We need a brushless AC servo motor for machine tool feed axes, with a holding brake, a tachometer and an incremental encoder built on. Customers run it from the analogue amplifier they already have, so it must suit that: 300 V DC link, 28 A at most, peaks cut off after 0.4 s. The amplifier wants three tachometer phases at 3 V per 1,000 rpm and three commutation signals that are right from switch-on. The encoder gives 1,250 lines on 5 V. I want 2.7 Nm continuous, 14 Nm peak and 3,500 rpm, in 45 °C air with no fan. The brake holds 3 Nm when its 24 V goes off.

It bolts to existing machines: pilot 95 j6, 3 mm high, and M8 screws from the motor side through four 9 mm holes on a 115 mm circle. The shaft end is 14 k6 x 30, plain, with an M5 centre thread, and there are four M4 threads on a 40 mm circle round it. Belts pull 400 N sideways at the middle of the shaft end, and allow 200 N axial. Cables are there already: a MIL-C-5015 shell 22 plug for power and an M23 12-pin for speed signals, both arriving from the shaft side above the motor, and another M23 for the encoder. Keep it within 410 mm long with the shaft, 110 wide and 165 high, and under 10.5 kg, since one person fits it. Coolant splashes everywhere, so IP65.

We expect 3,000 a year. Works cost should land near €480, with tooling paid back in two years. Encoders get damaged in service, so a fitter must be able to swap one without opening the motor itself.

The designer's answer:

## What the axis asks of the shaft

There is no gearing, so the motor itself gives 2.7 Nm continuously, 14 Nm for 0.4 s and 3,500 rpm. The belt load acts 15 mm ahead of the mounting face. With the front bearing centred 18 mm behind the face and the rear one 138.5 mm further back, the front bearing carries 400 x 171.5 / 138.5 = 495 N.

## A round body between four mounting screws

A square body looks natural on a square flange, but it would cover the M8 heads, which enter from behind on the 115 circle. A 13 mm head reaches in to a radius of 57.5 - 6.5 = 51 mm. So the body is a round tube, 98 outside, which clears the heads by 2 mm.

The tube is aluminium with a 6 mm wall and weighs about 1.0 kg. The same tube in steel weighs 3.0 kg and would take the motor from 9.3 to about 11 kg, past the limit.

## Tie screws through the yoke

Two shields carry the bearings, and four M5 screws pull them together over the tube. Outside the 86 mm stack, even the widest possible body of 102 leaves 8 mm of wall, or 1.25 mm on each side of a 5.5 mm hole drilled along the motor. The screws therefore pass through the stator yoke on a 75 circle.

That has two costs. The holes leave 3.9 mm of yoke, which carries 11.1 mm x 0.6 T / 3.9 mm = 1.7 T. So I take SmCo5 magnets of 0.9 T remanence; a grade that gave 0.7 T in the gap would need 2.0 T there. And bare screws, joined by the shields at both ends, would form a shorted cage around changing flux. Each gets a glass epoxy washer and an insulating sleeve, and touches metal only at its thread.

The screws are tightened to 3 kN. Warming by 80 K raises that to an estimated 5.5 kN, or 134 MPa on the washer.

## Getting 14 Nm from 28 A

The motor has six poles and 18 slots, with 84 turns a phase. Two phases conduct at a time, so the torque constant is 2 x 2 x 84 x 0.6 T x 0.108 m x 0.0244 m = 0.53 Nm/A. Continuous torque takes 5.1 A and peak torque 26.4 A. At 3,500 rpm the winding generates 0.53 x 367 = 194 V, below the link. A 0.4 s peak heats the 0.8 mm wire by about 7 K.

The 36 magnets are 3 mm thick and stand in six rings, each turned 3.33° from the last, against cogging. Moulded PPS strips set their angles. Each magnet pulls outward with 0.0091 kg x 0.0225 m x 367² = 28 N at full speed, held by adhesive and a 0.3 mm glass bandage. This leaves a 0.5 mm air gap.

## A stator that stays put when hot

The stack is shrunk into the tube with 0.09 mm of grip. Aluminium outgrows steel by about 0.001 mm per kelvin on this diameter, so the grip is gone near 110 °C. Two 4 mm radial pins in a stamped notch then carry the torque, 14 Nm / 0.042 m = 333 N. They lie under the rating plate.

## Shaft and bearings

The shaft is C45. Its weakest section is the relief at the drive end's shoulder, 13.4 mm across: 6 Nm of bending and 14 Nm of torque together give 57 MPa. A 6203 locates the shaft both ways with chosen shims, and a 6202 floats against a wave spring. At 495 N radial and 200 N axial the 6203 sees about 640 N equivalent, which gives some 15,000 h at full speed before the spring's load is added.

## Brake, speed and commutation in one string

The brake is bought, 66 mm across, and sits in a cup of the rear shield. The tachometer follows on the same key. An incremental encoder does not know the rotor's angle at switch-on, so three Hall latches give commutation. They read the edge of the tachometer's magnet ring, which saves a second ring. They stand 40° apart, 120 electrical degrees. Keys and a pin line the ring's poles up with the rotor's, and slots in the tachometer housing trim the timing by 10° each way.

To give 3 V per 1,000 rpm, 252 turns on an 8 mm pack need 0.47 T in the gap; the ring has 0.6 T remanence.

## An encoder that can be changed

A code disc on the motor shaft would save the coupling's 26 mm. But from the front bearing to the disc the housing would still outgrow the shaft by 251 mm x 11 µm/m·K x 60 K = 0.17 mm, out of a 0.5 mm reading gap, and a fitter would have to centre glass on the motor. The length allows a complete encoder with its own shaft and two 696 bearings, joined by a bellows coupling. A plugged radial hole reaches the clamp screw.

## Which pieces earn a die

Over 6,000 motors in two years, each €6,000 of tooling adds €1 a motor. Both shields, the end cover, the encoder cap and the terminal box have bosses, ribs or pockets that would take long milling, so they are die-cast in A380 and machined at their seats and holes. The adapter and encoder flange are plain round pieces whose seats need turning anyway, so they come from 6061 bar. At 648,000 stator laminations and 48,000 tachometer laminations a year, both are stamped. The rotor core is turned from free-cutting steel.

## Leads, box and seals

Two 18 mm holes with grommets bring the leads up under the terminal box, where three keyed sockets sit on a sheet bracket. The box is wired on the bench and plugged on, with slack to hold it 60 mm above its seat. Nothing electric turns, so no cable crosses the joint.

Five O-rings seal the round joints and one more seals each tie screw. Flat gaskets seal the box and receptacles. The shaft seal's open side faces out, so liquid pressure pushes its lip onto the shaft.

## Order of assembly and service

The wound stator goes into the tube, then the rotor with the front shield, the rear shield and the tie screws. Brake, tachometer and end cover follow from the rear, then coupling, adapter, encoder and cap. The box and rating plate come last.

To change an encoder, the fitter removes the cap, the access plug and two flange screws, turns the encoder flange until its hole faces the clamp screw, and loosens that. The brake stays closed throughout. Turning the shaft to the hole instead would take 24 V on the brake, and on a vertical axis the load could drop as it opens. So no dowel clocks the flange: its spigot centres it, and its screws set its angle. The key needs room on whichever side the clamp screw has stopped. The new encoder is clamped through its hole in the same way, and its flange is then turned to the threads. The coupling joins plain shafts, so the index must be set again.

## Check against the brief

**Size:** met, 367 x 99 x 145.5 mm within 410 x 110 x 165. **Mass:** 9.3 kg by budget of 10.5 allowed, so met on paper; to be weighed.

**Machine and cable interfaces:** met: pilot 95 j6 x 3, four 9 mm holes on 115, shaft 14 k6 x 30 with M5, four M4 on 40, shell 22 and M23 facing the shaft side. **Encoder:** 1,250 lines on 5 V, met; exchange without opening the motor, met, with the brake closed, so on a vertical axis too, if the key has room beside the motor, which the buyer must confirm.

**Continuous torque at 45 °C:** to be tested. The copper loss is about 5.1² x 1.9 ohm = 49 W before the winding warms. The brake adds 11 W and the iron its own loss; the winding's temperature must be worked out with both. The Hall board is estimated at up to 91 °C, and its plug is rated for 105 °C.

**Peak torque:** to be tested. The current margin is only 6 %, and saturation or hot magnets could use it; the stack must then be longer. The box's 13 A contacts and the power receptacle's 23 A ones also carry 26 A for 0.4 s, which their makers have yet to confirm.

**Speed:** met at 2.7 Nm, with 194 + 5.1 x 1.9 = 204 V of 300 V; for 14 Nm at full speed, hot resistance and inductance must still be added. **Shaft loads:** met by the shaft, as even a notch factor of 3 gives 171 MPa, below C45's fatigue limit of about 250. Bearing life isn't shown: it needs the spring's load, and the hours the buyer wants. **Brake:** met by the unit's 3 Nm rating; it holds the axis but cannot stop it against peak torque.

**Tachometer:** to be tested; it reads 2.6 % low when 75 K warmer. **Commutation from switch-on:** to be tested; it depends on the timing set at assembly.

**IP65:** to be tested. Several screws go through walls and rely on sealant. **Insulating washers:** their creep at 134 MPa hot is also to be tested.

**Cost:** not costed. Parts, work and tooling must be priced against €480 and the two-year payback before release. The choice of dies, the shared magnet ring and the bought brake serve it.

design.py (build123d, millimetres) builds the pieces and their assembly, and ends with product, the parts list, where each made piece names the folder of its shop programs. Its other words: bodies: what moves as one, the first standing still; joins: how the copies of a body hold; joints: a tree, each at 0 in the pose drawn; flexible: thin and springy; cables: drawn only; order: each copy with the way it comes from, and how far; show: about six seconds of the product at work; stands: false if it is held, hung or bolted down; mounted: what a wall, door or bench holds; part_of: the larger machine; carries: the load of its use; yearly: how many are made in a year; spec: the ratings, loads, sizes and flows of such a product; drives: what moves each axis; tools: tool points with their payload. Part 1 of 3:

FILE: design.py
"""Brushless AC servo motor, frame 063, with holding brake, tachometer and incremental encoder.

Round pieces are built about the motor's axis: z runs from the flange face toward the encoder, and y points up.
Angles run from the top toward the rating plate. A contour is a list of (radius, z) or (radius, z, corner radius).
"""

from math import asin, cos, degrees, radians, sin, sqrt, tan

from build123d import *


# General
STOCK = 0.5  # left on castings where they are machined
LEAD = 0.5  # lead-in chamfer
SPIGOT_PLAY = 0.04  # H7/g6
TUBE_PLAY = 0.08  # H7/f7, for what slides into the rear of the tube
SPIGOT_LENGTH = 6
SLIDE_PLAY = 0.02
END_PLAY = 0.1  # behind circlips and retaining rings that have no shim or spring
BEARING_GRIP = 0.005  # k5
PIN_GRIP, PIN_PLAY = 0.02, 0.03  # a dowel's hole is reamed under in the piece that holds it, and over in the piece that it clocks
DOWEL, DOWEL_STAND = (3, 8), 3.5  # ISO 2338
DOWEL_DEPTH = DOWEL[1] - DOWEL_STAND + 1
CLEARANCE = {2.5: 2.9, 3: 3.4, 4: 4.5, 5: 5.5}
PITCH = {2.5: 0.45, 3: 0.5, 4: 0.7, 5: 0.8, 10: 0.75}
SOCKET_HEAD = {2.5: (4.5, 2), 3: (5.5, 2.5), 4: (7, 3), 5: (8.5, 4)}  # ISO 4762: head, key
BUTTON_HEAD = {2.5: (4.7, 1.4, 1.5), 3: (5.7, 1.65, 2)}  # ISO 7380: head, height, key
CORD, CORD_GROOVE_W, CORD_GROOVE_DEPTH = 1.5, 2.15, 1.2  # O-rings, squeezed 20 %
GASKET_T, GASKET_FITTED = 1, 0.8
QUARTERS = (0, 90, 180, 270)
THIRDS = (60, 180, 300)

# Front shield
FLANGE_W, FLANGE_T, FLANGE_CORNER = 99, 7.5, 9
AXIS_HEIGHT = FLANGE_W / 2
PILOT_D, PILOT_H = 95, 3  # j6
MOUNT_CIRCLE, MOUNT_D = 115, 9
MOUNT_ANGLES = (45, 135, 225, 315)
RECESS_D, RECESS_Z = 83, 5
WEB_Z = 8.5
HUB_D, HUB_FRONT_Z, HUB_REAR_Z = 46, 1, 28
HUB_HOLE_CIRCLE, HUB_HOLE_DEPTH = 40, 5
FACE_RIB_W, FACE_RIB_Z = 7, 1.5
TIE_CIRCLE, TIE_BOSS_D, TIE_BOSS_Z, TIE_SINK_D, TIE_SEAT_Z = 75, 15, -2, 11, 4
TIE_LENGTH, TIE_SHANK_D, TIE_THREAD_L, TIE_COLLAR_D, TIE_COLLAR_T = 160, 4.5, 20, 10, 1  # tightened to 3 kN
# The tie screws pass through the yoke's flux. Each touches metal only at its thread, so no current can run round them.
TIE_WASHER_BORE, TIE_WASHER_D, TIE_WASHER_T = 5.2, 10.8, 1  # glass epoxy
TIE_SLEEVE_BORE, TIE_SLEEVE_D = 5.1, 5.4  # from the O-ring to the rear shield, past both end turns
TIE_GLAND_D, TIE_GLAND_Z = TIE_SHANK_D + 2 * CORD_GROOVE_DEPTH, TIE_SEAT_Z + CORD_GROOVE_W
SHIELD_PIN_RADIUS, SHIELD_PIN_ANGLE = 46, 225  # the dowel that clocks the tube to the flange
SEAL_D, SEAL_W, SEAL_Z, SEAL_GRIP = 28, 5, 3.5, 0.2  # its open side looks out, toward coolant and oil
FRONT_BEARING = (17, 40, 12)  # 6203
FRONT_BEARING_Z = 12
SEAL_STOP_D, SEAL_STOP_Z = 26, SEAL_Z + SEAL_W
FRONT_RELIEF_D, FRONT_RELIEF_Z = 34, SEAL_STOP_Z + 1
FRONT_RING = (42.5, 1.75, 2)  # DIN 472 ring 40: groove, thickness, groove width
SHIM_T, BORE_SHIM, SHAFT_SHIM = 0.5, (28, 39.9), (17.1, 24)  # DIN 988, chosen to leave both rings of the bearing no end play
FRONT_SPIGOT_BORE = 81

# Tube
TUBE_D, TUBE_BORE, TUBE_LAND_D = 98, 86, 82  # bores
TUBE_FRONT_Z, TUBE_REAR_Z = 9, 225
LEAD_HOLE_D, LEAD_HOLE_ANGLE, LEAD_HOLE_Z = 18, 19, 153  # one on each side of the top
GROMMET_BORE, GROMMET_RIM_D, GROMMET_RIM_T, GROMMET_GRIP = 16, 20.5, 1.5, 0.2  # the Hall plug passes through
EARTH_Z, EARTH_SPOT_D, EARTH_SPOT_DEPTH, LUG_T, LOCK_WASHER_T = 158, 10, 0.4, 0.8, 0.5  # the spot is kept free of paint
STACK_RING, STACK_RING_Z = (88.6, 2.5, 2.65), 30  # groove, thickness, groove width
STACK_PIN, STACK_PIN_ANGLE, STACK_PIN_ZS = (4, 8), 115, (92, 117)  # under the rating plate; they clock the stack and carry its torque, hot or cold
STACK_PIN_R, NOTCH_PLAY = TUBE_D / 2 - 0.2 - STACK_PIN[1], 0.1
CLOCK_ANGLE, CLOCK_Z, CLOCK_HOLE_D, CLOCK_HOLE_DEPTH = 60, 160, 4.5, 4  # the screw's tip clocks the rear shield
PLATE_W, PLATE_T, PLATE_Z, PLATE_FROM, PLATE_TO = 40, 0.46, 104.5, 46, 134
RIVET_D, RIVET_GRIP, RIVET_L, RIVET_HOLE_D, RIVET_HOLE_DEPTH, RIVET_ANGLES = 2, 0.08, 4, 2.2, 4.3, (49, 131)

# Stator: 6 poles, 18 slots, 3 coils of 28 turns a phase, 0.53 Nm/A
POLES, SLOTS, SLOT_OFFSET = 6, 18, 5
SHEET_T, SHEETS, PACKET_SHEETS, STACK_Z = 0.5, 216, 18, 33
STACK_END_Z = STACK_Z + SHEETS * SHEET_T
STACK_GRIP, STATOR_BORE, STACK_TIE_D = 0.09, 49.6, 5.6
STATOR_SLOT = dict(mouth=2, neck=25.5, top=26.4, floor=33.4, tooth=4.2, corner=0.75)
SEAM_D, SEAM_ANGLES = 4, (45, 135, 225, 315)
LINER_T, LINER_CUFF, LINER_LAP, VARNISH = 0.25, 2, 3.6, 0.04
WEDGE_W, WEDGE_T = 4.8, 0.8
END_TURN_BORE, END_TURN_D, END_TURN_L, END_TURN_ROUND = 54.8, 67, 12, 2
SENSOR_D, SENSOR_L, SENSOR_ANGLE = 3, 8, 36

# Rotor
CORE_BORE, CORE_REAR_BORE, CORE_LAND, CORE_GRIP, CORE_SPIGOT_D = 22, 22.5, 20, 0.04, 28  # it slides on freely, and is pressed over its two lands
CORE_KEY_L, CORE_KEYWAY_R = 100, 12.8  # the key fills the keyway, for balance
MAGNET_BORE, MAGNET_D, MAGNET_ARC, MAGNET_RINGS = 42, 48, 52, 6
GLUE_GAP, MAGNET_GAP = 0.05, 0.2  # under each magnet, and along its row
CORE_D = MAGNET_BORE - 2 * GLUE_GAP
MAGNET_PITCH = SHEETS * SHEET_T / MAGNET_RINGS
MAGNET_L = MAGNET_PITCH - MAGNET_GAP
SKEW_STEP = 360 / SLOTS / MAGNET_RINGS
SKEW_RINGS = [((k - (MAGNET_RINGS - 1) / 2) * SKEW_STEP, STACK_Z + k * MAGNET_PITCH) for k in range(MAGNET_RINGS)]  # angle, z
POLE_ANGLES = [pole * 360 / POLES for pole in range(POLES)]  # north and south in turn; the keys lie under the middle of the first north row
MAGNET_PLACES = [(pole + angle, z + MAGNET_GAP / 2) for angle, z in SKEW_RINGS for pole in POLE_ANGLES]
POLE_GAPS = [pole + 180 / POLES for pole in POLE_ANGLES]
STRIP_T, PEG_D, PEG_L, PEG_HOLE_D, PEG_HOLE_DEPTH = 2, 2, 2.5, 2.1, 3
END_PLATE_T, END_PLATE_BORE, ROTOR_SCREW_CIRCLE, ROTOR_SCREW_L = 3, CORE_SPIGOT_D + 0.1, 36, 8
BANDAGE_T = 0.3

# Rear shield
REAR_BEARING = (15, 35, 11)  # 6202
REAR_BEARING_Z = 151
REAR_WAVE = dict(bore=29, outside=34.4, t=0.4, gap=2, preload=0.3)  # 3.2 high when free
REAR_HUB_D, REAR_HUB_Z, REAR_BORE = 44, 150, 24
REAR_RIM_Z, REAR_FLOOR_Z, BRAKE_Z, CUP_END_Z = 155, 166, 170, 201
REAR_LAND_Z, CUP_D, CUP_BORE = 176, 85.5, 79
REAR_BOSS_D, BRAKE_BOSS_D, BRAKE_BOSS_Z, TIE_THREAD_DEPTH = 10, 7, 160, 9.5
BOSS_BLEND = 0.6  # between the bosses and the wall
WAY_W, WAY_FLOOR_R, WAY_CORNER, WAY_CIRCLE, WAY_ANGLE = 16, 33, 3.5, 72, 23  # open toward the lead holes, and wide enough for the plugs

# Brake: 3 Nm, spring-applied, 24 V
BRAKE_D, BRAKE_BORE, BRAKE_BODY_L, BRAKE_GAP, BRAKE_CIRCLE = 66, 24, 16, 0.2, 59
COIL_BORE, COIL_D = 34, 50
ARMATURE_T, DISC_D, DISC_T, BRAKE_PLATE_T, BRAKE_PLATE_BORE, SPACER_D = 4, 51, 4, 3, 32, 6
BRAKE_SCREW_ANGLES = (75, 195, 315)
DISC_Z = BRAKE_Z + BRAKE_BODY_L + BRAKE_GAP + ARMATURE_T
BRAKE_END_Z = DISC_Z + DISC_T + BRAKE_PLATE_T
BRAKE_HUB_Z, BRAKE_HUB_L, SPLINE_D, SPLINE_TEETH = 187, 11, 22, 20
OUTLET_W, OUTLET_Z = 6, 178

# Tachometer: 3 V a phase per 1000 rpm, with three Hall latches over the magnet ring's edge for commutation
# Keys and a pin put the ring's poles in line with the rotor's, and pins put its slots in line with the motor's.
TACHO_D, TACHO_BORE, TACHO_SHEETS, TACHO_Z = 56, 31, 16, 208
TACHO_SHEET_D = TACHO_D - 0.1
TACHO_END_Z = TACHO_Z + TACHO_SHEETS * SHEET_T
TACHO_SLOT = dict(mouth=1.5, neck=16.2, top=17, floor=22.5, tooth=2.6, corner=1.5)
TACHO_COAT, TACHO_SEAM_D, TACHO_SEAM_ANGLES = 0.13, 3, (55, 175, 295)
TACHO_PIN_R, TACHO_PIN_Z = 26, (TACHO_Z + TACHO_END_Z) / 2
TACHO_TURN_BORE, TACHO_TURN_D, TACHO_TURN_L, TACHO_TURN_ROUND = 33.6, 46, 4, 1.4
HOUSING_FLANGE_T, HOUSING_D, HOUSING_BORE, HALL_BOARD_Z = 4, 68, 52, 223
CLAMP_CIRCLE, CLAMP_BOSS_D, TIMING_ARC, WASHER_T = 77, 8, 20, 0.5  # the slots trim the timing by half a commutation step each way
CLAMP_ANGLES, NOTCH_W, NOTCH_FLOOR_R, NOTCH_CORNER = (45, 165, 285), 18, 34.5, 2  # the cables stay free in the notch over the whole arc
TACHO_HUB_Z, TACHO_HUB_END_Z, TACHO_NECK_D, TACHO_COLLAR_D, TACHO_COLLAR_T = BRAKE_HUB_Z + BRAKE_HUB_L, 226, 18, 30, 5
RING_BORE, RING_D, RING_Z, RING_L, RING_SEAT_L = 24, 30, 207, 13.5, 12
RING_PIN, RING_PIN_R, RING_NOTCH_DEPTH = (2, 6), 13.1, 1.2  # the notch lies between two poles
BOARD_T, BOARD_HOLE_D, HALL_BOARD_BORE, HALL_SCREW_CIRCLE = 1.6, 2.7, 20, 62
TACHO_LEAD_R, TACHO_LEAD_ANGLES = 20, (75, 85, 95, 105)
HALL_RADIUS, HALL_SOCKET_RADIUS = RING_D / 2, 21
HALL_ANGLES = [SLOT_OFFSET + (tooth + 0.5) * 360 / SLOTS for tooth in (6, 8, 10)]  # over teeth: each switches 30 electrical degrees after a phase's zero
SOCKET_PITCH, SOCKET_W, SOCKET_H, PLUG_H, HALL_WAYS, ENCODER_WAYS = 1.25, 3.2, 4.2, 5.5, 9, 8  # Molex PicoBlade
SOCKET_END = 1.5  # past the outer pins

# Shaft; the drive end is IEC 60072, 14 k6 x 30 with a centre hole DIN 332 M5, whose counterbore is left off
DRIVE_D, DRIVE_L, CENTRE_THREAD_DEPTH, CENTRE_SINK_D = 14, 30, 12.5, 7.5
FRONT_SHOULDER_D, CORE_SEAT_Z, COLLAR_D, COLLAR_T, REAR_SHOULDER_D = 21, 29, 26, 3, 19
NECK_D, NECK_Z, HUB_SEAT_D, TAIL_D, TAIL_Z, STUB_D, SHAFT_END_Z = 14.5, 165, 12, 9, 233, 8, 261
NUT_D, NUT_AF, NUT_T, NUT_RELIEF_D = 10, 16, 5, 8.9  # ISO 4035 M10 x 0.75, which clamps both hubs to their shoulder
RELIEF_W, RELIEF_DEPTH = 2, 0.3
KEY_W, KEY_L, KEY_Z, KEYWAY_DEPTH, HUB_KEYWAY_R = 4, 25, 201.5, 2.5, 7.8  # DIN 6885 A
CIRCLIP = {6: (5.7, 0.7, 0.9), 15: (14.3, 1, 1.3), 17: (16.2, 1, 1.3)}  # DIN 471: groove, thickness, groove width; the widths are those of stock blades

# End cover and adapter
COVER_RIM_Z, COVER_STEP_Z, COVER_STEP_D, COVER_CONE_D, COVER_END_Z, WAIST_D = 230.5, 234.5, 95.5, 94, 250, 74
PRY_ANGLES, PRY_W, PRY_DEPTH, PRY_FLOOR_R = (160, 330), 8, 1.5, 45  # notches for a blade, at the seam
COVER_BORE, COVER_KNEE_Z, COVER_ROOF_Z, COVER_HOLE_D = 80, 233, 239.5, 16
COVER_SCREW_CIRCLE, COVER_SEAT_Z, COVER_NOTCH_D = 92, 232.5, 6.4
ADAPTER_SEAT_D, ADAPTER_SCREW_CIRCLE, COVER_BOSS_D, COVER_BOSS_Z = 64, 48, 9, 232
ADAPTER_Z = COVER_END_Z - SPIGOT_LENGTH
ADAPTER_ANGLES = (25, 115, 205, 295)
RIM_D, FLARE_END_Z, ADAPTER_END_Z, SEAM = 89, 268.5, 272, 0.3
ADAPTER_BORE, ADAPTER_ROOM_D = 26, 58
COUPLING_D, COUPLING_Z, COUPLING_L, COUPLING_HUB_L = 19, 253, 26, 8
COUPLING_SCREW_X, COUPLING_SEAT_Y, COUPLING_SLIT = 6.3, 3, 1  # its clamp screws
ACCESS_ANGLE, ACCESS_D = 30, 3.3
ACCESS_Z = COUPLING_Z + COUPLING_L - COUPLING_HUB_L / 2
COUPLING_ANGLE = ACCESS_ANGLE + degrees(asin(2 * COUPLING_SCREW_X / RIM_D))  # the access hole is in line with the rear clamp screw

# Encoder
CAP_Z, CAP_RIM_Z, CAP_END_Z, CAP_ANGLE = 278, 284, 337, 47
CAP_ROOT_D, CAP_END_D, CAP_ROUND, CAP_WALL, CAP_SEAT_D = 60, 58, 3, 3, 54
RIB_PITCH, RIB_ROOT_D, RIB_TIP_Z, RIB_W, RIB_TIP_W = 30, 85, 334, 3.1, 1.5
PAD_W, PAD_H, PAD_FRONT_Z, PAD_REAR_Z, PAD_RIB_PITCH, CAP_RECEPTACLE_Z = 29, 31, 304, 334, 8.5, 319.5
PAD_FACE_D = 35
CAP_SCREW_CIRCLE, CAP_SINK_D, CAP_SINK_DEPTH = 75, 6.4, 3
CAP_SCREW_ANGLES = tuple(CAP_ANGLE + a for a in MOUNT_ANGLES)
ENCODER_SPIGOT_L = 11  # it centres the encoder before its shaft meets the coupling
FLANGE_SCREW_ANGLES, FLANGE_SINK_D, FLANGE_SINK_DEPTH = (CAP_ANGLE + 90, CAP_ANGLE + 270), 6, 3.2  # no dowel: with its screws out, the flange turns to bring the access hole to the clamp screw
COUPLING_ROOM_D, COUPLING_ROOM_Z, PLATFORM_D, PLATFORM_Z, ENCODER_HUB_D, ENCODER_HUB_Z = 40, 280, 50, 295, 20, 299
ENCODER_BEARING = (6, 15, 5)  # 696
ENCODER_BEARING_Z, BEARING_SPACER_L, ENCODER_SHOULDER_BORE = 282, 4, 12.5
ENCODER_SEAT_END_Z = ENCODER_BEARING_Z + 2 * ENCODER_BEARING[2] + BEARING_SPACER_L
ENCODER_WAVE = dict(bore=6.2, outside=8.6, t=0.1, gap=0.6, preload=0.2)  # 1 high when free; it loads the bearings back to back, and their rings are bonded so
ENCODER_RING = (15.7, 1, 1.3)  # DIN 472 ring 15; the groove is as wide as a stock blade
ENCODER_SHAFT_Z, ENCODER_SHOULDER_D, TABLE_D, TABLE_T = 271, 7.4, 18, 2  # the shoulder turns clear of the retaining ring's lugs
CODE_DISC_Z, CODE_DISC_D, CODE_DISC_BORE, CODE_DISC_T, CODE_DISC_PLAY = 301.5, 36, 10, 1, 0.2  # the play lets its track be centred on the running shaft
HEAD_W, HEAD_INNER_R, HEAD_OUTER_R, HEAD_GAP, HEAD_EAR_T, HEAD_SCREW_X, HEAD_SCREW_Y = 12, 8.5, 23, 0.5, 3, 9, 20.5
ENCODER_BOARD_Z, ENCODER_BOARD_D, PILLAR_CIRCLE, ENCODER_SOCKET_Y = 306, 50, 44, -12

# Terminal box and receptacles
BOX_W, BOX_FRONT_Z, BOX_REAR_Z, BOX_TOP, BOX_ROUND, BOX_DRAFT, FOOT_BLEND = 68, 127, 167, 96, 3, 0.75, 2.5
BOX_WALL, BOX_FRONT_WALL, BOX_CORE_DRAFT = 3.5, 6, 1.25
BOX_EARTH, BOX_EARTH_BOSS_D = (3, 83.5, 157), 8  # a boss under the roof, its face kept free of paint
SADDLE_R = TUBE_D / 2 + GASKET_FITTED
FOOT_R, FOOT_REACH, FOOT_Y, BOX_SCREW_ANGLE, BOX_SCREW_ZS = 56, 41, 31, 44, (132.5, 162.5)
BOX_SCREWS = [(side * BOX_SCREW_ANGLE, z) for side in (1, -1) for z in BOX_SCREW_ZS]
GASKET_ARC, GASKET_WINDOW_ARC = 51, 36
RECEPTACLE_Y, POWER_X, SIGNAL_X = 74.5, -13, 21.5  # room for plug nuts of 40.5 and 26
POWER = dict(flange=41, flange_t=3.2, holes=31.8, screw=3, thread=34.9, pitch=1.4, neck=33, neck_l=1, lip=33.4, lip_l=3.5, length=22.7, bore=30.5, depth=15, tail=31.8, tail_l=6, pin=2.4, pin_l=9)  # MIL-C-5015 shell 22
SIGNAL = dict(flange=25, flange_t=2.5, holes=19.8, screw=2.5, thread=23, pitch=1, neck=20.5, neck_l=9, lip=20.5, lip_l=3, length=20.2, bore=18.4, depth=10, tail=17, tail_l=7, pin=1, pin_l=7)  # M23
TAIL_PLAY, CUP_L = 0.5, 3

# Sockets under the terminal box, on their bracket: the box is wired on the bench and plugged on
BRACKET_T, BRACKET_W, BRACKET_FOOT_W, BRACKET_GAP = 1.52, 58, 17, 10  # the gap lets a key reach the earth screw
BRACKET_Y, BRACKET_WING_Y, BRACKET_TABLE_Y = 48.2, 52.5, 60
BRACKET_Z, BRACKET_RISER_Z, BRACKET_END_Z = 133, 143.5, 162.5
BRACKET_SCREWS = [(x, BRACKET_Y, 136.5) for x in (-4, 4)]
LEAD_SOCKETS = {"Stator": (6, -21), "Brake": (2, -11), "Feedback": (10, 17.5)}  # ways, x
LEAD_PITCH, LEAD_SOCKET_Y, LEAD_SOCKET_Z, LEAD_SOCKET_T, LEAD_SOCKET_H, LEAD_PLUG_H = 3, 54, 155, 7.4, 17, 7  # Molex Micro-Fit+
LEAD_WINDOW_L, BARB = 10, 0.5


def polar(radius, angle):
    return (-radius * sin(radians(angle)), radius * cos(radians(angle)))


def circle_of(diameter, angles):
    return [polar(diameter / 2, a) for a in angles]


def square_of(pitch, x=0, y=0):
    return [(x + i * pitch / 2, y + j * pitch / 2) for i, j in ((1, 1), (-1, 1), (-1, -1), (1, -1))]


def draft(depth, angle=2):
    return depth * tan(radians(angle))


def radial(angle, radius, z):
    """A plane on a cylinder about the axis, looking outward."""
    return Plane((*polar(radius, angle), z), x_dir=(0, 0, 1), z_dir=(*polar(1, angle), 0))


def level(z, way=1):
    """A plane across the axis, looking toward the encoder (1) or the flange (-1)."""
    return Plane((0, 0, z), x_dir=(1, 0, 0), z_dir=(0, 0, way))


def upright(x, y, z):
    """A place that looks up."""
    return Location(Plane((x, y, z), x_dir=(1, 0, 0), z_dir=(0, 1, 0)))


def on(plane_z, way, points):
    return [Pos(x, y) * Location(level(plane_z, way)) for x, y in points]


def outline(points, plane=Plane.XY):
    """A closed outline; a third number rounds that corner."""
    with BuildSketch(plane) as sketch:
        with BuildLine():
            Polyline([p[:2] for p in points], close=True)
        make_face()
        for x, y, *corner in points:
            if corner:
                fillet(sketch.vertices().sort_by_distance((x, y, 0))[0], corner[0])
    return sketch.sketch


def section(contour, to_radius=None):
    """The half section of a round piece, or what lies between a contour and a radius."""
    ends = [] if to_radius is None else [(to_radius, contour[-1][1]), (to_radius, contour[0][1])]
    return outline([*contour, *ends], Plane.XZ)


def ring_section(bore, outside, z0, z1, corner=None):
    corners = ((bore / 2, z0), (outside / 2, z0), (outside / 2, z1), (bore / 2, z1))
    return section([(*p, corner) if corner else p for p in corners])


def sector(bore, outside, start, end, z=0):
    with BuildSketch(level(z)) as sketch:
        with BuildLine():
            for d in (bore, outside):
                CenterArc((0, 0), d / 2, 90 + start, end - start)
            for a in (start, end):
                Line(polar(bore / 2, a), polar(outside / 2, a))
        make_face()
    return sketch.sketch


def drill_depth(thread, depth):
    return depth + 2 * PITCH[thread]


def tapped(thread, depth):
    """A blind tapped hole below z = 0, with the tap drill's run-out and point."""
    core, floor = (thread - PITCH[thread]) / 2, -drill_depth(thread, depth)
    with BuildPart() as hole:
        revolve(section([(0, 0), (thread / 2, 0), (thread / 2, -depth), (core, -depth), (core, floor), (0, floor - core * tan(radians(31)))]), Axis.Z)
    return hole.part


def plain(diameter, depth):
    """A plain hole below z = 0."""
    with BuildPart() as hole:
        Cylinder(diameter / 2, depth + 1, align=(Align.CENTER, Align.CENTER, Align.MAX))
    return hole.part.moved(Pos(0, 0, 1))


def boss(diameter, height, angle=2):
    """A drafted boss on z = 0."""
    with BuildPart() as stud:
        Cone(diameter / 2 + draft(height, angle), diameter / 2, height, align=(Align.CENTER, Align.CENTER, Align.MIN))
    return stud.part


def spigot(seat, shoulder_z, way, play=SPIGOT_PLAY, length=SPIGOT_LENGTH):
    """The contour of a spigot from its end to its shoulder; way is the side of the shoulder on which it stands."""
    r, end = (seat - play) / 2, shoulder_z + way * length
    return [(r - LEAD, end), (r, end - way * LEAD), (r, shoulder_z)]


def cord_z(shoulder_z, way):
    return shoulder_z + way * SPIGOT_LENGTH / 2


def cord_groove(seat, shoulder_z, way):
    """(root diameter, from z, to z) of the O-ring groove in a spigot."""
    z = cord_z(shoulder_z, way)
    return (seat - 2 * CORD_GROOVE_DEPTH, z - CORD_GROOVE_W / 2, z + CORD_GROOVE_W / 2)


def circlip_groove(clip, face_z, way, play=END_PLAY):
    """(root diameter, from z, to z) of the groove whose circlip bears on face_z."""
    root, thickness, width = clip
    far = face_z + way * (thickness + play)
    return (root, *sorted((far, far - way * width)))


# ---------------------------------------------------------------- Front shield

FRONT_BEARING_END_Z = FRONT_BEARING_Z + FRONT_BEARING[2]
FRONT_FACE = [(RECESS_D / 2 - 1, -PILOT_H), (PILOT_D / 2 - LEAD, -PILOT_H), (PILOT_D / 2, LEAD - PILOT_H), (PILOT_D / 2, 0), (FLANGE_W * 0.7, 0)]
FRONT_SPIGOT = [(FRONT_SPIGOT_BORE / 2 - 1, TUBE_FRONT_Z + SPIGOT_LENGTH), *spigot(TUBE_BORE, TUBE_FRONT_Z, 1), (TUBE_D / 2 + 1, TUBE_FRONT_Z)]
FRONT_BORES = [
    (FRONT_BEARING[1] / 2 + LEAD, HUB_REAR_Z), (FRONT_BEARING[1] / 2, HUB_REAR_Z - LEAD), (FRONT_BEARING[1] / 2, FRONT_BEARING_Z),
    (FRONT_RELIEF_D / 2, FRONT_BEARING_Z), (FRONT_RELIEF_D / 2, FRONT_RELIEF_Z), (SEAL_STOP_D / 2, FRONT_RELIEF_Z),
]
SEAL_BORE = [(SEAL_D / 2 + LEAD, HUB_FRONT_Z), (SEAL_D / 2, HUB_FRONT_Z + LEAD), (SEAL_D / 2, SEAL_STOP_Z), (SEAL_STOP_D / 2, SEAL_STOP_Z)]
FRONT_CORD_GROOVE = cord_groove(TUBE_BORE, TUBE_FRONT_Z, 1)
FRONT_RING_GROOVE = circlip_groove(FRONT_RING, FRONT_BEARING_END_Z + SHIM_T, 1, 0)
SHIELD_PIN = polar(SHIELD_PIN_RADIUS, SHIELD_PIN_ANGLE)


def front_shield_casting():
    pilot, seal, seat, spigot_r = PILOT_D / 2 + STOCK, SEAL_D / 2 - STOCK, FRONT_BEARING[1] / 2 - STOCK, TUBE_BORE / 2 + STOCK
    nose, spigot_end, shoulder = -PILOT_H - STOCK, TUBE_FRONT_Z + SPIGOT_LENGTH + STOCK, FRONT_BEARING_Z + STOCK
    relief, collar, stop = FRONT_RELIEF_Z + STOCK, TUBE_FRONT_Z + STOCK, SEAL_STOP_D / 2 - STOCK
    with BuildPart() as casting:
        with BuildSketch(level(FLANGE_T)):
            RectangleRounded(FLANGE_W, FLANGE_W, FLANGE_CORNER)
        extrude(amount=-FLANGE_T - STOCK, taper=2)
        revolve(ring_section(0, RECESS_D + 2, -1, FLANGE_T), Axis.Z, mode=Mode.SUBTRACT)
        revolve(section([
            (seal, HUB_FRONT_Z), (HUB_D / 2, HUB_FRONT_Z), (HUB_D / 2 + 0.3, RECESS_Z, 1), (RECESS_D / 2 - 0.5, RECESS_Z, 1.5), (RECESS_D / 2, nose),
            (pilot, nose), (pilot + 0.2, -STOCK), (pilot + 0.2, FLANGE_T), (TUBE_D / 2, FLANGE_T), (TUBE_D / 2 - 0.1, collar), (spigot_r + 0.3, collar), (spigot_r, spigot_end),
            (FRONT_SPIGOT_BORE / 2 + 0.2, spigot_end), (FRONT_SPIGOT_BORE / 2 - 0.2, WEB_Z), (HUB_D / 2 + 0.8, WEB_Z, 1.5), (HUB_D / 2, HUB_REAR_Z + STOCK),
            (seat + 0.2, HUB_REAR_Z + STOCK), (seat - 0.5, shoulder, 0.8), (FRONT_RELIEF_D / 2 - STOCK, shoulder), (FRONT_RELIEF_D / 2 - STOCK - 0.1, relief, 0.8),
            (stop, relief), (stop - 0.15, SEAL_STOP_Z - STOCK), (seal - 0.45, SEAL_STOP_Z - STOCK),
        ]), Axis.Z)
        with Locations(on(RECESS_Z + 1, -1, circle_of(TIE_CIRCLE, QUARTERS))):
            add(boss(TIE_BOSS_D, RECESS_Z + 1 - TIE_BOSS_Z, 3))
        with BuildSketch(level(RECESS_Z + 1, -1)):
            with PolarLocations((HUB_D + TIE_CIRCLE) / 4 - 2, 4):
                Rectangle((TIE_CIRCLE - HUB_D) / 2, FACE_RIB_W)
        extrude(amount=RECESS_Z + 1 - FACE_RIB_Z, taper=5)
        with Locations(on(nose, 1, circle_of(TIE_CIRCLE, QUARTERS))):
            add(boss(TIE_SINK_D - 1.5, TIE_SEAT_Z - STOCK - nose, 5), mode=Mode.SUBTRACT)
        with Locations(on(HUB_FRONT_Z, 1, circle_of(HUB_HOLE_CIRCLE, QUARTERS))):  # cored leads for the tap drill
            add(boss(2.5, HUB_HOLE_DEPTH + 1, 3), mode=Mode.SUBTRACT)
    return casting.part


def make_front_shield():
    with BuildPart() as shield:
        add(front_shield_casting())
        revolve(section([*FRONT_FACE, (FRONT_FACE[-1][0], -10), (FRONT_FACE[0][0], -10)]), Axis.Z, mode=Mode.SUBTRACT)
        revolve(section([*FRONT_SPIGOT, (FRONT_SPIGOT[-1][0], 20), (FRONT_SPIGOT[0][0], 20)]), Axis.Z, mode=Mode.SUBTRACT)
        revolve(ring_section(0, HUB_D + 2, HUB_REAR_Z, HUB_REAR_Z + 1), Axis.Z, mode=Mode.SUBTRACT)
        revolve(section([*FRONT_BORES, *SEAL_BORE[::-1]], 0), Axis.Z, mode=Mode.SUBTRACT)
        revolve(ring_section(FRONT_CORD_GROOVE[0], TUBE_D, *FRONT_CORD_GROOVE[1:]), Axis.Z, mode=Mode.SUBTRACT)
        revolve(ring_section(0, *FRONT_RING_GROOVE), Axis.Z, mode=Mode.SUBTRACT)
        with Locations(on(0, -1, circle_of(MOUNT_CIRCLE, MOUNT_ANGLES))):
            add(plain(MOUNT_D, FLANGE_T + 1), mode=Mode.SUBTRACT)
        with Locations(on(TIE_BOSS_Z, -1, circle_of(TIE_CIRCLE, QUARTERS))):
            add(plain(TIE_SINK_D, TIE_SEAT_Z - TIE_BOSS_Z), mode=Mode.SUBTRACT)
            add(plain(TIE_GLAND_D, TIE_GLAND_Z - TIE_BOSS_Z), mode=Mode.SUBTRACT)
            add(plain(CLEARANCE[5], WEB_Z + 1 - TIE_BOSS_Z), mode=Mode.SUBTRACT)
        with Locations(on(TUBE_FRONT_Z, 1, [SHIELD_PIN])):
            add(plain(DOWEL[0] + PIN_PLAY, DOWEL_STAND + 1), mode=Mode.SUBTRACT)
        with Locations(on(HUB_FRONT_Z, -1, circle_of(HUB_HOLE_CIRCLE, QUARTERS))):
            add(tapped(4, HUB_HOLE_DEPTH), mode=Mode.SUBTRACT)
    return shield.part


TIE_HEAD_R = SOCKET_HEAD[5][0] / 2
TIE_HEAD = [(0, 5), (TIE_HEAD_R - 0.4, 5), (TIE_HEAD_R, 4.5), (TIE_HEAD_R, TIE_COLLAR_T + 0.4), (TIE_COLLAR_D / 2, TIE_COLLAR_T), (TIE_COLLAR_D / 2, 0), (TIE_SHANK_D / 2, 0)]
TIE_SOCKET_DEPTH = 2.8


def make_tie_screw():
    """The thread is rolled, so it stands proud of the shank."""
    thread_z = TIE_THREAD_L - TIE_LENGTH
    with BuildPart() as screw:
        revolve(section([*TIE_HEAD, (TIE_SHANK_D / 2, thread_z), (2.5, thread_z), *shank(5, TIE_LENGTH)]), Axis.Z)
        extrude(hex_key(SOCKET_HEAD[5][1], TIE_HEAD[0][1]), amount=-TIE_SOCKET_DEPTH, mode=Mode.SUBTRACT)
    return screw.part


# ---------------------------------------------------------------- Tube and rating plate

TUBE_FRONT_BORE = [(TUBE_BORE / 2 + LEAD, TUBE_FRONT_Z), (TUBE_BORE / 2, TUBE_FRONT_Z + 1.5), (TUBE_BORE / 2, STACK_END_Z), (TUBE_LAND_D / 2, STACK_END_Z)]
TUBE_REAR_BORE = [(TUBE_BORE / 2 + LEAD, TUBE_REAR_Z), (TUBE_BORE / 2, TUBE_REAR_Z - 1.5), (TUBE_BORE / 2, REAR_RIM_Z), (TUBE_LAND_D / 2, REAR_RIM_Z)]
TUBE_OUTSIDE = [(TUBE_D / 2 - SEAM, TUBE_FRONT_Z), (TUBE_D / 2, TUBE_FRONT_Z + SEAM), (TUBE_D / 2, TUBE_REAR_Z - SEAM), (TUBE_D / 2 - SEAM, TUBE_REAR_Z)]
TUBE_WALL = (TUBE_D - TUBE_BORE) / 2
TUBE_RADIAL_THREADS = [*BOX_SCREWS, (CLOCK_ANGLE, CLOCK_Z)]
EARTH_Y = TUBE_D / 2 - EARTH_SPOT_DEPTH
COVER_THREAD_DEPTH = 7.5
STACK_RING_GROOVE = circlip_groove(STACK_RING, STACK_RING_Z + STACK_RING[1], -1)
LEAD_HOLE_ANGLES = (LEAD_HOLE_ANGLE, -LEAD_HOLE_ANGLE)
BRACKET_FLAT_Z = (BRACKET_Z - 0.5, BRACKET_RISER_Z + 1)


def make_tube():
    with BuildPart() as tube:
        revolve(section([*TUBE_OUTSIDE, *TUBE_REAR_BORE, *TUBE_FRONT_BORE[::-1]]), Axis.Z)
        revolve(ring_section(0, *STACK_RING_GROOVE), Axis.Z, mode=Mode.SUBTRACT)
        with Locations([radial(a, TUBE_D / 2, LEAD_HOLE_Z) for a in LEAD_HOLE_ANGLES]):
            add(plain(LEAD_HOLE_D, 2 * TUBE_WALL), mode=Mode.SUBTRACT)
        with BuildSketch(radial(0, BRACKET_Y, BRACKET_FLAT_Z[0])):
            Rectangle(BRACKET_FLAT_Z[1] - BRACKET_FLAT_Z[0], BRACKET_W, align=(Align.MIN, Align.CENTER))
        extrude(amount=1, mode=Mode.SUBTRACT)
        with Locations([upright(*place) for place in BRACKET_SCREWS]):
            add(plain(3, TUBE_WALL + 1), mode=Mode.SUBTRACT)
        with Locations([radial(STACK_PIN_ANGLE, TUBE_D / 2, z) for z in STACK_PIN_ZS]):
            add(plain(STACK_PIN[0] - PIN_GRIP, TUBE_WALL + 1), mode=Mode.SUBTRACT)
        with Locations(on(TUBE_FRONT_Z, -1, [SHIELD_PIN])):
            add(plain(DOWEL[0] - PIN_GRIP, DOWEL_DEPTH), mode=Mode.SUBTRACT)
        with Locations(radial(0, TUBE_D / 2, EARTH_Z)):
            add(plain(EARTH_SPOT_D, EARTH_SPOT_DEPTH), mode=Mode.SUBTRACT)
        with Locations([radial(a, TUBE_D / 2, z) for a, z in [*TUBE_RADIAL_THREADS, (0, EARTH_Z)]]):
            add(plain(4, TUBE_WALL + 1), mode=Mode.SUBTRACT)
        with Locations([radial(a, TUBE_D / 2, PLATE_Z) for a in RIVET_ANGLES]):
            add(plain(RIVET_D, RIVET_HOLE_DEPTH), mode=Mode.SUBTRACT)
        with Locations(on(TUBE_REAR_Z, 1, circle_of(COVER_SCREW_CIRCLE, THIRDS))):
            add(tapped(3, COVER_THREAD_DEPTH), mode=Mode.SUBTRACT)
    return tube.part


def make_grommet():
    """As it lies in the tube's wall."""
    z0, z1 = LEAD_HOLE_Z - GROMMET_RIM_D, LEAD_HOLE_Z + GROMMET_RIM_D
    with BuildPart() as grommet:
        with BuildSketch(radial(0, 0, LEAD_HOLE_Z)):
            Circle(GROMMET_RIM_D / 2)
            Circle(GROMMET_BORE / 2, mode=Mode.SUBTRACT)
        extrude(amount=TUBE_D)
        revolve(ring_section(TUBE_D, TUBE_D + 2 * GROMMET_RIM_T, z0, z1), Axis.Z, mode=Mode.INTERSECT)
        with BuildSketch(radial(0, TUBE_D / 2 + GROMMET_RIM_T / 2, LEAD_HOLE_Z)):
            Circle((LEAD_HOLE_D + GROMMET_GRIP) / 2)
            Circle(GROMMET_BORE / 2, mode=Mode.SUBTRACT)
        extrude(amount=-2 * TUBE_WALL)
        revolve(ring_section(TUBE_BORE + 2 * SEAM, TUBE_D + 2 * GROMMET_RIM_T, z0, z1), Axis.Z, mode=Mode.INTERSECT)
    return grommet.part


def make_rating_plate():
    with BuildPart() as plate:
        extrude(sector(TUBE_D, TUBE_D + 2 * PLATE_T, PLATE_FROM, PLATE_TO, PLATE_Z), amount=PLATE_W / 2, both=True)
        with Locations([radial(a, TUBE_D / 2 + PLATE_T, PLATE_Z) for a in RIVET_ANGLES]):
            add(plain(RIVET_HOLE_D, 1), mode=Mode.SUBTRACT)
    return plate.part


# ---------------------------------------------------------------- Stator and tachometer stator

SLOT_ANGLES = [SLOT_OFFSET + k * 360 / SLOTS for k in range(SLOTS)]


def slot_half_width(slot, y, inset=0):
    """Teeth have parallel flanks."""
    half_pitch = radians(180 / SLOTS)
    return y * tan(half_pitch) - (slot["tooth"] / 2 + inset) / cos(half_pitch)


def mirrored(half):
    return [*half, *((-x, *rest) for x, *rest in reversed(half))]


def slot_outline(slot, bore):
    return mirrored([
        (slot["mouth"] / 2, bore / 2 - 1), (slot["mouth"] / 2, slot["neck"]),
        (slot_half_width(slot, slot["top"]), slot["top"]), (slot_half_width(slot, slot["floor"]), slot["floor"], slot["corner"]),
    ])


def slot_filling(slot, top, inset):
    floor = slot["floor"] - inset
    return mirrored([(slot_half_width(slot, top, inset), top, LINER_T), (slot_half_width(slot, floor, inset), floor, slot["corner"] - inset)])


def pin_notch(pin, tip_r):
    """The notch in a lamination's rim that slides over a radial pin; it lies behind a tooth."""
    half, floor, mouth = (pin[0] + NOTCH_PLAY) / 2, tip_r - 0.3, tip_r + 4
    return mirrored([(half, mouth), (half, floor, 0.3)])


def slotted_sheet(outside, bore, slot, notch):
    with BuildSketch() as sheet:
        Circle(outside / 2)
        Circle(bore / 2, mode=Mode.SUBTRACT)
        with PolarLocations(0, SLOTS, SLOT_OFFSET):
            add(outline(slot_outline(slot, bore)), mode=Mode.SUBTRACT)
        with PolarLocations(0, 1, STACK_PIN_ANGLE):
            add(outline(notch), mode=Mode.SUBTRACT)
    return sheet.sketch


SEAM_CENTRES, TACHO_SEAM_CENTRES = circle_of(TUBE_BORE + 1, SEAM_ANGLES), circle_of(TACHO_D + 0.5, TACHO_SEAM_ANGLES)
STACK_NOTCH, TACHO_NOTCH = pin_notch(STACK_PIN, STACK_PIN_R), pin_notch(DOWEL, TACHO_PIN_R)
LINER_TOP = STATOR_SLOT["top"] + WEDGE_T
INNER_FLAP_Y = LINER_TOP + LINER_T + VARNISH


def make_stator_lamination():
    with BuildPart() as sheet:
        with BuildSketch():
            add(slotted_sheet(TUBE_BORE + STACK_GRIP, STATOR_BORE, STATOR_SLOT, STACK_NOTCH))
            with Locations(circle_of(TIE_CIRCLE, QUARTERS)):
                Circle(STACK_TIE_D / 2, mode=Mode.SUBTRACT)
            with Locations(SEAM_CENTRES):  # the weld beads lie sunk in these notches
                Circle(SEAM_D / 2, mode=Mode.SUBTRACT)
        extrude(amount=SHEET_T)
    return sheet.part


def make_tacho_lamination():
    with BuildPart() as sheet:
        with BuildSketch():
            add(slotted_sheet(TACHO_SHEET_D, TACHO_BORE, TACHO_SLOT, TACHO_NOTCH))
            with Locations(TACHO_SEAM_CENTRES):
                Circle(TACHO_SEAM_D / 2, mode=Mode.SUBTRACT)
        extrude(amount=SHEET_T)
    return sheet.part


def liner_face(depth):
    """The liner's section at a depth under its outer face, from the tip of the outer flap round to that of the inner."""
    inset = VARNISH + depth
    outer, inner, floor = LINER_TOP + depth, INNER_FLAP_Y + depth, STATOR_SLOT["floor"] - inset
    corners = ((-1, outer, 2 * LINER_T - depth), (-1, floor, STATOR_SLOT["corner"] - inset), (1, floor, STATOR_SLOT["corner"] - inset), (1, inner, 2 * LINER_T - depth))
    return [(LINER_LAP / 2, outer), *((side * slot_half_width(STATOR_SLOT, y, inset), y, radius) for side, y, radius in corners), (-LINER_LAP / 2, inner)]


def make_slot_liner():
    """Its flaps are folded over the coil, one on the other."""
    with BuildPart() as liner:
        extrude(outline([*liner_face(0), *liner_face(LINER_T)[::-1]], level(STACK_Z - LINER_CUFF)), amount=STACK_END_Z - STACK_Z + 2 * LINER_CUFF, dir=(0, 0, 1))
    return liner.part


def make_slot_wedge():
    with BuildPart() as wedge:
        with BuildSketch(level(STACK_Z - LINER_CUFF)):
            Rectangle(WEDGE_W, WEDGE_T)
        extrude(amount=STACK_END_Z - STACK_Z + 2 * LINER_CUFF)
    return wedge.part


def winding(filling, z0, z1, bore, outside, reach, gap, corner):
    """The laced end turns, and the coil sides in their slots."""
    with BuildPart() as coils:
        revolve(ring_section(bore, outside, z0 - reach, z0 - gap, corner), Axis.Z)
        revolve(ring_section(bore, outside, z1 + gap, z1 + reach, corner), Axis.Z)
        with BuildSketch(level(z0 - gap - corner)):
            with PolarLocations(0, SLOTS, SLOT_OFFSET):
                add(outline(filling))
        extrude(amount=z1 - z0 + 2 * (gap + corner))
    return coils.part


def make_stator_winding():
    return winding(slot_filling(STATOR_SLOT, INNER_FLAP_Y + LINER_T + VARNISH, 2 * VARNISH + LINER_T), STACK_Z, STACK_END_Z, END_TURN_BORE, END_TURN_D, END_TURN_L, LINER_CUFF + 0.5, END_TURN_ROUND)


def make_tacho_winding():
    return winding(slot_filling(TACHO_SLOT, TACHO_SLOT["top"] + 0.3, TACHO_COAT), TACHO_Z, TACHO_END_Z, TACHO_TURN_BORE, TACHO_TURN_D, TACHO_TURN_L, 0.5, TACHO_TURN_ROUND)


def make_thermistor():
    with BuildPart() as bead:
        Box(SENSOR_D, SENSOR_L, SENSOR_D / 2, align=(Align.CENTER, Align.CENTER, Align.MIN))
        fillet(bead.edges().filter_by(Axis.Z), 1)
    return bead.part


# ---------------------------------------------------------------- Shaft and rotor

ROTOR_FRONT_Z, ROTOR_REAR_Z = STACK_Z - END_PLATE_T, STACK_END_Z + END_PLATE_T
REAR_BEARING_END_Z = REAR_BEARING_Z + REAR_BEARING[2]
CORE_LAND_Z, NUT_RELIEF_Z = ROTOR_REAR_Z - CORE_LAND, TACHO_HUB_END_Z - RELIEF_W
KEYS = [(CORE_BORE, CORE_KEY_L, (STACK_Z + STACK_END_Z) / 2), (HUB_SEAT_D, KEY_L, KEY_Z)]  # seat, length, middle
GROUND_SEATS = [  # diameter, from, to
    (DRIVE_D + BEARING_GRIP, -DRIVE_L, 0), (FRONT_BEARING[0] + BEARING_GRIP, 0, FRONT_BEARING_END_Z),
    (CORE_BORE + CORE_GRIP, CORE_SEAT_Z, CORE_LAND_Z), (CORE_REAR_BORE + CORE_GRIP, CORE_LAND_Z, ROTOR_REAR_Z), (REAR_BEARING[0] + BEARING_GRIP, REAR_BEARING_Z, NECK_Z),
]
SHAFT_GROOVES = [
    (DRIVE_D - 2 * RELIEF_DEPTH, -RELIEF_W, 0), circlip_groove(CIRCLIP[17], FRONT_BEARING_Z - SHIM_T, -1, 0),
    (FRONT_BEARING[0] - 2 * RELIEF_DEPTH, FRONT_BEARING_END_Z - RELIEF_W, FRONT_BEARING_END_Z),
    (CORE_BORE - 2 * RELIEF_DEPTH, CORE_LAND_Z - RELIEF_W, CORE_LAND_Z), (CORE_REAR_BORE - 2 * RELIEF_DEPTH, ROTOR_REAR_Z - RELIEF_W, ROTOR_REAR_Z),
    (REAR_BEARING[0] - 2 * RELIEF_DEPTH, REAR_BEARING_Z, REAR_BEARING_Z + RELIEF_W), circlip_groove(CIRCLIP[15], REAR_BEARING_END_Z, 1), (NUT_RELIEF_D, NUT_RELIEF_Z, TACHO_HUB_END_Z),
]
TAIL_CENTRE_D = 3


def stepped(steps, end_z, ground=(), stock=0):
    """The contour of a shaft from its end to its collar: (diameter, z where it starts), each step with a lead-in."""
    way, contour = (1 if end_z > steps[0][1] else -1), []
    for (d, z), after in zip(steps, [z for _, z in steps[1:]] + [end_z]):
        rise, extra = d / 2 - (contour[-1][0] if contour else 0), stock * (d in ground)
        lead, start = (rise, []) if rise < 1.2 * LEAD else (LEAD, [(d / 2 - LEAD, z)])
        contour += [*start, (d / 2 + extra, z + way * (lead + extra)), (d / 2 + extra, after)]
    return contour


def shaft_contours(stock=0):
    """The drive end and the tail, each from its tip to the collar; stock is left on the seats that are ground."""
    ground = drive, front, core, land, rear = [d for d, _, _ in GROUND_SEATS]
    middle = ROTOR_REAR_Z + COLLAR_T / 2
    return (
        stepped([(drive, -DRIVE_L), (front, 0), (FRONT_SHOULDER_D, FRONT_BEARING_END_Z), (core, CORE_SEAT_Z), (land, CORE_LAND_Z), (COLLAR_D, ROTOR_REAR_Z)], middle, ground, stock),
        stepped([(STUB_D - SLIDE_PLAY, SHAFT_END_Z), (TAIL_D, COUPLING_Z), (NUT_D, TAIL_Z), (HUB_SEAT_D - SLIDE_PLAY, NUT_RELIEF_Z), (NECK_D, BRAKE_HUB_Z), (rear, NECK_Z),
                 (REAR_SHOULDER_D, REAR_BEARING_Z), (COLLAR_D, ROTOR_REAR_Z + COLLAR_T)], middle, ground, stock),
    )

def make_shaft():
    drive, tail = shaft_contours()
    with BuildPart() as shaft:
        revolve(section([*drive[:-1], *tail[-2::-1]], 0), Axis.Z)
        for root, z0, z1 in SHAFT_GROOVES:
            revolve(ring_section(root, COLLAR_D, z0, z1), Axis.Z, mode=Mode.SUBTRACT)
        with Locations(level(-DRIVE_L, -1)):
            add(tapped(5, CENTRE_THREAD_DEPTH), mode=Mode.SUBTRACT)
        for d, z, way in ((CENTRE_SINK_D, -DRIVE_L, 1), (TAIL_CENTRE_D, SHAFT_END_Z, -1)):
            revolve(section([(0, z), (d / 2, z), (0, z + way * d / 2 / tan(radians(30)))]), Axis.Z, mode=Mode.SUBTRACT)
        for key in KEYS:
            add(make_key(*key), mode=Mode.SUBTRACT)
    return shaft.part


def make_key(seat, length, z):
    with BuildPart() as key:
        with BuildSketch(radial(0, seat / 2 - KEYWAY_DEPTH, z)):
            SlotOverall(length, KEY_W)
        extrude(amount=KEY_W)
    return key.part


def chamfered_bore(d, z0, z1, lead=LEAD):
    way = 1 if z1 > z0 else -1
    return [(d / 2 + lead, z0), (d / 2, z0 + way * lead), (d / 2, z1 - way * lead), (d / 2 + lead, z1)]


ROTOR_THREAD_DEPTH = ROTOR_SCREW_L - END_PLATE_T + 1
SINK_D, PLATE_SINK_D = 6.72, 6.9  # ISO 10642 M3


def core_end(z, way):
    """The spigot for an end plate, from its end to the seat of the magnets; way points out of the core."""
    r, shoulder = CORE_SPIGOT_D / 2, z - way * END_PLATE_T
    return [(r - SEAM, z), (r, z - way * SEAM), (r, shoulder), (CORE_D / 2, shoulder)]


def strip_flanks(angle):
    """The x of a spacer strip's two flanks, where the gap between two magnets lies at that angle."""
    half_gap, heights = (360 / POLES - MAGNET_ARC) / 2, (MAGNET_BORE / 2, MAGNET_BORE / 2 + STRIP_T)
    return max(-y * tan(radians(angle + half_gap)) for y in heights) + GLUE_GAP, min(-y * tan(radians(angle - half_gap)) for y in heights) - GLUE_GAP


PEGS = [(round(sum(strip_flanks(angle)) / 2, 1), MAGNET_BORE / 2, z + MAGNET_PITCH / 2) for angle, z in (SKEW_RINGS[0], SKEW_RINGS[-1])]
PEG_HOLES = [Rot(0, 0, gap) * upright(*peg) for gap in POLE_GAPS for peg in PEGS]
CORE_BORES = [
    *chamfered_bore(CORE_BORE, ROTOR_FRONT_Z, ROTOR_REAR_Z)[:2], (CORE_BORE / 2, ROTOR_FRONT_Z + CORE_LAND), (CORE_REAR_BORE / 2, ROTOR_FRONT_Z + CORE_LAND),
    *chamfered_bore(CORE_REAR_BORE, ROTOR_FRONT_Z, ROTOR_REAR_Z)[2:],
]


def make_rotor_core():
    with BuildPart() as core:
        revolve(section([*CORE_BORES, *core_end(ROTOR_REAR_Z, 1), *core_end(ROTOR_FRONT_Z, -1)[::-1]]), Axis.Z)
        with BuildSketch(level(ROTOR_FRONT_Z)):
            Rectangle(KEY_W, CORE_KEYWAY_R, align=(Align.CENTER, Align.MIN))
        extrude(amount=ROTOR_REAR_Z - ROTOR_FRONT_Z, mode=Mode.SUBTRACT)
        for z, way in ((STACK_Z, -1), (STACK_END_Z, 1)):
            with Locations(on(z, way, circle_of(ROTOR_SCREW_CIRCLE, THIRDS))):
                add(tapped(3, ROTOR_THREAD_DEPTH), mode=Mode.SUBTRACT)
        with Locations(PEG_HOLES):
            add(plain(PEG_HOLE_D, PEG_HOLE_DEPTH), mode=Mode.SUBTRACT)
    return core.part


def make_spacer_strip():
    """A stair that fills the gap between two poles; each magnet drops between two strips, at its own step of the skew."""
    front, rear = STACK_Z + MAGNET_GAP, STACK_END_Z - MAGNET_GAP
    steps = [(strip_flanks(angle), (max(z, front), min(z + MAGNET_PITCH, rear))) for angle, z in SKEW_RINGS]
    left, right = ([(z, flanks[side]) for flanks, ends in steps for z in ends] for side in (0, 1))
    with BuildPart() as strip:
        extrude(outline([*left, *right[::-1]], radial(0, MAGNET_BORE / 2, 0)), amount=STRIP_T, dir=(0, 1, 0))
        with Locations([upright(*peg) for peg in PEGS]):
            Cylinder(PEG_D / 2, PEG_L, align=(Align.CENTER, Align.CENTER, Align.MAX))
        chamfer(strip.edges().group_by(Axis.Y)[0], SEAM)
    return strip.part


def make_magnet():
    with BuildPart() as magnet:
        extrude(sector(MAGNET_BORE, MAGNET_D, -MAGNET_ARC / 2, MAGNET_ARC / 2), amount=MAGNET_L)
    return magnet.part


def make_end_plate():
    with BuildPart() as plate:
        revolve(ring_section(END_PLATE_BORE, MAGNET_D, 0, END_PLATE_T), Axis.Z)
        with Locations(on(END_PLATE_T, 1, circle_of(ROTOR_SCREW_CIRCLE, THIRDS))):
            CounterSinkHole(CLEARANCE[3] / 2, PLATE_SINK_D / 2, counter_sink_angle=90)
    return plate.part


def make_sleeve(bore, outside, z0, z1):
    with BuildPart() as sleeve:
        revolve(ring_section(bore, outside, z0, z1), Axis.Z)
    return sleeve.part


# ---------------------------------------------------------------- Rear shield

WAVE_SEAT_Z = REAR_BEARING_END_Z + REAR_WAVE["gap"]
REAR_PARTING_Z = BRAKE_Z - 2
REAR_FIT_R = (TUBE_BORE - TUBE_PLAY) / 2
REAR_RIM = [(TIE_CIRCLE / 2 - REAR_BOSS_D / 2 - 1, REAR_RIM_Z), (REAR_FIT_R - LEAD, REAR_RIM_Z), (REAR_FIT_R, REAR_RIM_Z + LEAD), (REAR_FIT_R, REAR_LAND_Z + 1)]
REAR_CUP = [(CLAMP_CIRCLE / 2 - CLAMP_BOSS_D / 2 - 1, CUP_END_Z), (CUP_D / 2, CUP_END_Z), (CUP_D / 2, REAR_LAND_Z)]
REAR_BORES = [(REAR_BEARING[1] / 2 + LEAD, REAR_HUB_Z), (REAR_BEARING[1] / 2, REAR_HUB_Z + LEAD), (REAR_BEARING[1] / 2, WAVE_SEAT_Z), (REAR_BORE / 2 - 1, WAVE_SEAT_Z)]
BRAKE_PAD_D = BRAKE_D + 1
CLAMP_THREAD_DEPTH = 6.5
WAY_END_Z = BRAKE_Z + 1


def rear_shield_casting():
    outer, seat, floor = TUBE_BORE / 2 + STOCK, REAR_BEARING[1] / 2 - STOCK, BRAKE_Z + 0.2
    hub_end, rim_end, cup_end = REAR_HUB_Z - STOCK, REAR_RIM_Z - STOCK, CUP_END_Z + STOCK
    with BuildPart() as casting:
        revolve(section([
            (REAR_BORE / 2 + 0.3, WAVE_SEAT_Z - STOCK), (seat - 0.5, WAVE_SEAT_Z - STOCK, 0.8), (seat + 0.2, hub_end), (REAR_HUB_D / 2, hub_end),
            (REAR_HUB_D / 2 + 0.6, REAR_FLOOR_Z, 1.5), (CUP_BORE / 2 - 0.1, REAR_FLOOR_Z, 1), (CUP_BORE / 2 + 0.5, rim_end), (outer - 0.1, rim_end), (outer + 0.3, REAR_PARTING_Z),
            (outer - 0.3, cup_end), (CUP_BORE / 2 + 0.8, cup_end), (CUP_BORE / 2 - 0.3, BRAKE_Z - 0.2, 1), (BRAKE_PAD_D / 2, BRAKE_Z - 0.2),
            (BRAKE_PAD_D / 2 - 0.5, floor + 0.3), (REAR_BORE / 2 + 0.2, floor + 0.3), (REAR_BORE / 2, REAR_PARTING_Z),
        ]), Axis.Z)
        with Locations(on(REAR_FLOOR_Z + 1, -1, circle_of(TIE_CIRCLE, QUARTERS))):
            add(boss(REAR_BOSS_D, REAR_FLOOR_Z + 1 - rim_end))
        with Locations(on(REAR_FLOOR_Z + 1, -1, circle_of(BRAKE_CIRCLE, BRAKE_SCREW_ANGLES))):
            add(boss(BRAKE_BOSS_D, REAR_FLOOR_Z + 1 - BRAKE_BOSS_Z, 3))
        with Locations(on(BRAKE_Z - 1, 1, circle_of(CLAMP_CIRCLE, CLAMP_ANGLES))):
            add(boss(CLAMP_BOSS_D, cup_end - BRAKE_Z + 1, 1.2))
        fillet([e for e in casting.edges() if e.geom_type != GeomType.LINE and e.bounding_box().size.Z > REAR_BOSS_D / 2], BOSS_BLEND)
        with Locations(on(rim_end, 1, circle_of(TIE_CIRCLE, QUARTERS))):  # cored leads for the tap drill
            add(boss(3, TIE_THREAD_DEPTH + 1.5, 2.5), mode=Mode.SUBTRACT)
    return casting.part


def make_rear_shield():
    with BuildPart() as shield:
        add(rear_shield_casting())
        revolve(section([*REAR_RIM, (TUBE_D, REAR_RIM[-1][1]), (TUBE_D, REAR_HUB_Z), (REAR_RIM[0][0], REAR_HUB_Z)]), Axis.Z, mode=Mode.SUBTRACT)
        revolve(section([*REAR_CUP, (TUBE_D, REAR_LAND_Z), (TUBE_D, CUP_END_Z + 1), (REAR_CUP[0][0], CUP_END_Z + 1)]), Axis.Z, mode=Mode.SUBTRACT)
        revolve(ring_section(0, REAR_HUB_D + 2, REAR_HUB_Z - 1, REAR_HUB_Z), Axis.Z, mode=Mode.SUBTRACT)
        revolve(section([*REAR_BORES[:-1], (0, WAVE_SEAT_Z), (0, REAR_HUB_Z)]), Axis.Z, mode=Mode.SUBTRACT)
        revolve(ring_section(0, BRAKE_PAD_D, BRAKE_Z, BRAKE_Z + 1), Axis.Z, mode=Mode.SUBTRACT)
        with Locations(on(REAR_RIM_Z, -1, circle_of(TIE_CIRCLE, QUARTERS))):
            add(tapped(5, TIE_THREAD_DEPTH), mode=Mode.SUBTRACT)
        with Locations(on(CUP_END_Z, 1, circle_of(CLAMP_CIRCLE, CLAMP_ANGLES))):
            add(tapped(3, CLAMP_THREAD_DEPTH), mode=Mode.SUBTRACT)
        with Locations(on(BRAKE_Z, 1, circle_of(BRAKE_CIRCLE, BRAKE_SCREW_ANGLES))):
            add(plain(3, BRAKE_Z - BRAKE_BOSS_Z + 1), mode=Mode.SUBTRACT)
        with BuildSketch(level(WAY_END_Z)):
            for angle in (WAY_ANGLE, -WAY_ANGLE):
                with PolarLocations(WAY_FLOOR_R + WAY_W, 1, 90 + angle):
                    RectangleRounded(2 * WAY_W, WAY_W, WAY_CORNER)
        extrude(amount=REAR_HUB_Z - WAY_END_Z, mode=Mode.SUBTRACT)
        with Locations(radial(CLOCK_ANGLE, REAR_FIT_R, CLOCK_Z)):
            add(plain(CLOCK_HOLE_D, CLOCK_HOLE_DEPTH), mode=Mode.SUBTRACT)
    return shield.part
